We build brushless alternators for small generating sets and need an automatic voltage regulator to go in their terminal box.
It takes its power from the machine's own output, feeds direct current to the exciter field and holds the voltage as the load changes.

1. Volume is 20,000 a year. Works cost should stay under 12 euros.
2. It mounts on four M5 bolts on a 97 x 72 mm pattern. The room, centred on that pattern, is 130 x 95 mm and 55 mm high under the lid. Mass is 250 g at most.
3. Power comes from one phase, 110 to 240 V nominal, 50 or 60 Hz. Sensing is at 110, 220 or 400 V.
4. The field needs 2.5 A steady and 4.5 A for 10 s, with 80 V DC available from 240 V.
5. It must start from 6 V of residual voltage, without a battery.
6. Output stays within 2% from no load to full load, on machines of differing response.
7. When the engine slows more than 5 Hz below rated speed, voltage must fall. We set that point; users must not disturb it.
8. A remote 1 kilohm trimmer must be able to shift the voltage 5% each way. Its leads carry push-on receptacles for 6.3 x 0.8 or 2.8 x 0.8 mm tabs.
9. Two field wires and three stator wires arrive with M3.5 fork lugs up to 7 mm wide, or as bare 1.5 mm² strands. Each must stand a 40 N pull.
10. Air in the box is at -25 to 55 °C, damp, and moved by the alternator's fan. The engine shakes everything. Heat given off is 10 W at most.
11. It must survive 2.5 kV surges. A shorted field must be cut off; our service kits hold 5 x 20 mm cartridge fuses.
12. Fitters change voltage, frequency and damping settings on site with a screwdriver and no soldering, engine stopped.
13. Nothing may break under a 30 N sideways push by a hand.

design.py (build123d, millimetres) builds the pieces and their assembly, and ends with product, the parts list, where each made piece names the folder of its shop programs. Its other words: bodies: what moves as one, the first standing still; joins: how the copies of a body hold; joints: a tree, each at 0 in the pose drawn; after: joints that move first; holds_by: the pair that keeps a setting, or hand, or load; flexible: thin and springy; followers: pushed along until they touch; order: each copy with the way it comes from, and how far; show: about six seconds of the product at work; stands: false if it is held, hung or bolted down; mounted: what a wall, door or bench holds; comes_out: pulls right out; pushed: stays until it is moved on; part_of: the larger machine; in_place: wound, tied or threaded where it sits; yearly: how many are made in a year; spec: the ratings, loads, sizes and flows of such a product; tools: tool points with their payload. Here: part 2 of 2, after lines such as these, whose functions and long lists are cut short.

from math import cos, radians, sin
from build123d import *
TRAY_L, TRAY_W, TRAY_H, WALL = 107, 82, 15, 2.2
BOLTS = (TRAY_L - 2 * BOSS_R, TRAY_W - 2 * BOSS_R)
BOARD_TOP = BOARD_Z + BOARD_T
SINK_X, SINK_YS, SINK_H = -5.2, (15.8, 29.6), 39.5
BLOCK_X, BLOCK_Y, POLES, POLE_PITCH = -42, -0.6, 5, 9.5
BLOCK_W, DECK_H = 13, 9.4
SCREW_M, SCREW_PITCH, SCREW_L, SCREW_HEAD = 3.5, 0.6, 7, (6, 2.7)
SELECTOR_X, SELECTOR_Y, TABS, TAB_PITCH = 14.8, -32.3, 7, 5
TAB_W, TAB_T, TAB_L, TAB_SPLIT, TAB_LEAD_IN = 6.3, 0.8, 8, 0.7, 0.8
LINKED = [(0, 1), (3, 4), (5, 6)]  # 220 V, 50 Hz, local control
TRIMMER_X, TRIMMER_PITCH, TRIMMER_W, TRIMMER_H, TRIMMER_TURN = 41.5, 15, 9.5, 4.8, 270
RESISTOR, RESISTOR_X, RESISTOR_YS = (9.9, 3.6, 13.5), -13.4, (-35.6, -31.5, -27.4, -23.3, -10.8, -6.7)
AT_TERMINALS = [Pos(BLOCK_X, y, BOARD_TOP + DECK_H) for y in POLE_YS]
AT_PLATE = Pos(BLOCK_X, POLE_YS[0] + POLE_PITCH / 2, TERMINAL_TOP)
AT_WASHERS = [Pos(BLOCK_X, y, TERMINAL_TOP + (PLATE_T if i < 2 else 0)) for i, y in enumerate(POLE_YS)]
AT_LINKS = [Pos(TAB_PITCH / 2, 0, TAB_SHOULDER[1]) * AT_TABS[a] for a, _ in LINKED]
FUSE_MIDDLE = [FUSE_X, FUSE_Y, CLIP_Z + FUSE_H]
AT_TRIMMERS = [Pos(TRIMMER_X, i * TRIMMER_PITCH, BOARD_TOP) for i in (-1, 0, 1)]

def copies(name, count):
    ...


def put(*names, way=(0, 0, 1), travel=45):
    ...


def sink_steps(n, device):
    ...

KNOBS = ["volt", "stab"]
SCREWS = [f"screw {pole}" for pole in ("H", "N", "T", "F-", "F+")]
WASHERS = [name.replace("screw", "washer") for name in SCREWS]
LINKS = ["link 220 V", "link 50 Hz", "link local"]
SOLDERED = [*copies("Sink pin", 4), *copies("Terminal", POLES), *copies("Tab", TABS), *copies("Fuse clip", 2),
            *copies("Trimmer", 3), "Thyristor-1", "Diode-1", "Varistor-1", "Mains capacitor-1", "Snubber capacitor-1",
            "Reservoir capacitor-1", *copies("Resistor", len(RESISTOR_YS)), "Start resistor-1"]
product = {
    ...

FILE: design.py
    "joins": [
        *[[f"Sink pin-{i + 1}", f"Heat sink-{i // 2 + 1}", "press"] for i in range(4)],
        # Terminals, tabs and clips grip by their barbs alone
        *[[c, "Barrier block-1", "press"] for c in copies("Terminal", POLES)],
        *[[c, "Selector base-1", "press"] for c in copies("Tab", TABS)],
        *[[c, "Fuse base-1", "press"] for c in copies("Fuse clip", 2)],
        *[[c, "Fuse element-1", "snap"] for c in copies("Fuse clip", 2)],
        *[[c, "Board-1", "solder"] for c in SOLDERED],
        *[["Potting-1", c, "glue"] for c in ("Tray-1", "Board-1", "Heat sink-1", "Heat sink-2", "Barrier block-1",
                                             "Selector base-1", "Fuse base-1", *copies("Fuse clip", 2))],
        ["Seal-1", "Trimmer-3", "glue"], ["Seal-1", "Trimmer rotor-3", "glue"],
    ],
    "joints": [
        *[{"name": name, "type": "hinge", "on": "frame", "moves": name, "at": AT_TRIMMERS[i].position,
           "axis": [0, 0, -1], "range": [-TRIMMER_TURN / 2, TRIMMER_TURN / 2],
           "holds_by": [f"Trimmer rotor-{i + 1}", f"Trimmer-{i + 1}"]} for i, name in enumerate(KNOBS)],
        *[{"name": name, "type": "screw", "on": "frame", "moves": name, "at": at.position, "axis": [0, 0, 1],
           "pitch": SCREW_PITCH, "range": [0, 360 * SCREW_L / SCREW_PITCH], "comes_out": True}
          for name, at in zip(SCREWS, AT_TERMINALS)],
        # Each washer rises with its screw, and the barriers keep it from turning
        *[{"name": name, "type": "hinge", "on": screw, "moves": name, "at": at.position, "axis": [0, 0, 1]}
          for name, screw, at in zip(WASHERS, SCREWS, AT_WASHERS)],
        # The shorting plate comes off for 400 V sensing
        {"name": "plate", "type": "slide", "on": "frame", "moves": "plate", "at": AT_PLATE.position, "axis": [-1, 0, 0],
         "range": [0, BLOCK_W], "comes_out": True, "after": {name: 360 for name in SCREWS[:2]},
         "holds_by": ["Shorting plate-1", "Clamp washer-1"]},
        *[{"name": name, "type": "slide", "on": "frame", "moves": name, "at": AT_LINKS[i].position, "axis": [0, 0, 1],
           "range": [0, TAB_L + 2], "comes_out": True, "holds_by": [f"Link-{i + 1}", f"Tab-{LINKED[i][0] + 1}"]}
          for i, name in enumerate(LINKS)],
    ],
    "followers": [{"joint": name, "between": [f"Clamp washer-{i + 1}", "Barrier block-1"], "pushed": True}
                  for i, name in enumerate(WASHERS)],
    "order": [
        {"group": "front sink", "steps": sink_steps(1, "Thyristor")},
        {"group": "rear sink", "steps": sink_steps(2, "Diode")},
        {"group": "terminals", "steps": [put("Barrier block-1"), put(*copies("Terminal nut", POLES)),
                                         put(*copies("Terminal", POLES))]},
        {"group": "selector", "steps": [put("Selector base-1"), put(*copies("Tab", TABS))]},
        {"group": "holder", "steps": [put("Fuse base-1"), put(*copies("Fuse clip", 2))]},
        {"group": "board", "steps": [
            put("Board-1"), put(*copies("Resistor", len(RESISTOR_YS)), "Start resistor-1"),
            *[put(f"Trimmer-{i}", f"Trimmer rotor-{i}") for i in (1, 2, 3)],
            put("Reservoir capacitor-1", "Reservoir sleeve-1"),
            put("Snubber capacitor-1", "Mains capacitor-1", "Varistor-1"),
            put("@holder"), put("@selector"), put("@terminals"), put("@rear sink"), put("@front sink"),
            put("Shorting plate-1"), *[put(f"Terminal screw-{i + 1}", f"Clamp washer-{i + 1}") for i in range(POLES)],
            put("Fuse-1", "Fuse element-1"), put(*copies("Link", len(LINKED)))]},
        # One pour, through the board's middle hole: the resin fills the room below, then rises over the board
        put("Tray-1"), put("@board"), {"put": ["Potting-1"], "in_place": "poured"}, put("Seal-1"),
    ],
    "show": [{"move": {"screw F+": 1080, "screw F-": 1080}, "seconds": 1},
             {"move": {"screw F+": 0, "screw F-": 0}, "seconds": 1},
             {"move": {"link 50 Hz": TAB_L + 2}, "seconds": 0.7}, {"light": True, "seconds": 0.8},
             {"move": {"link 50 Hz": 0}, "seconds": 0.7}, {"light": False, "seconds": 0.2},
             {"move": {"volt": TRIMMER_TURN / 2}, "seconds": 0.9}, {"move": {"volt": 30, "stab": 70}, "seconds": 0.9}],
    "spec": {"size": [None, TRAY_W, BOARD_TOP + SINK_H], "grams": 200,
             "volts": 230, "amps": 3, "hz": 50,  # 100 to 260 V at 50 or 60 Hz, and 5 A for 10 s
             "ka": 1.5, "bil_kv": 2.5,  # the ceramic fuse breaks 1500 A; 2.5 kV waits for the 1200 V thyristor
             "loads": [{"on": "Terminal-3", "newtons": 40, "way": [-1, 0, 0]},  # pull on a 1.5 mm2 wire, IEC 60947-1
                       {"on": "Heat sink-1", "newtons": 30, "way": [0, 1, 0]}],
             "watts_lost": 8, "cooling": "AN", "ip": "IP00",
             "mates": [["Fuse element-1", "fuse 5x20"], ["Fuse base-1", "holder 5x20", FUSE_MIDDLE, [0, 1, 0]],
                       ["Tab-3", f"tab {TAB_W}x{TAB_T}"], ["Terminal screw-3", f"M{SCREW_M}x{SCREW_PITCH}"],
                       ["Tray-1", f"holes {BOLTS[0]}"], ["Tray-1", f"holes {BOLTS[1]}"]],
             "swap": {"pull": [0, 0, 1], "grip": "Tray-1", "live": False, "tools": True}},
}
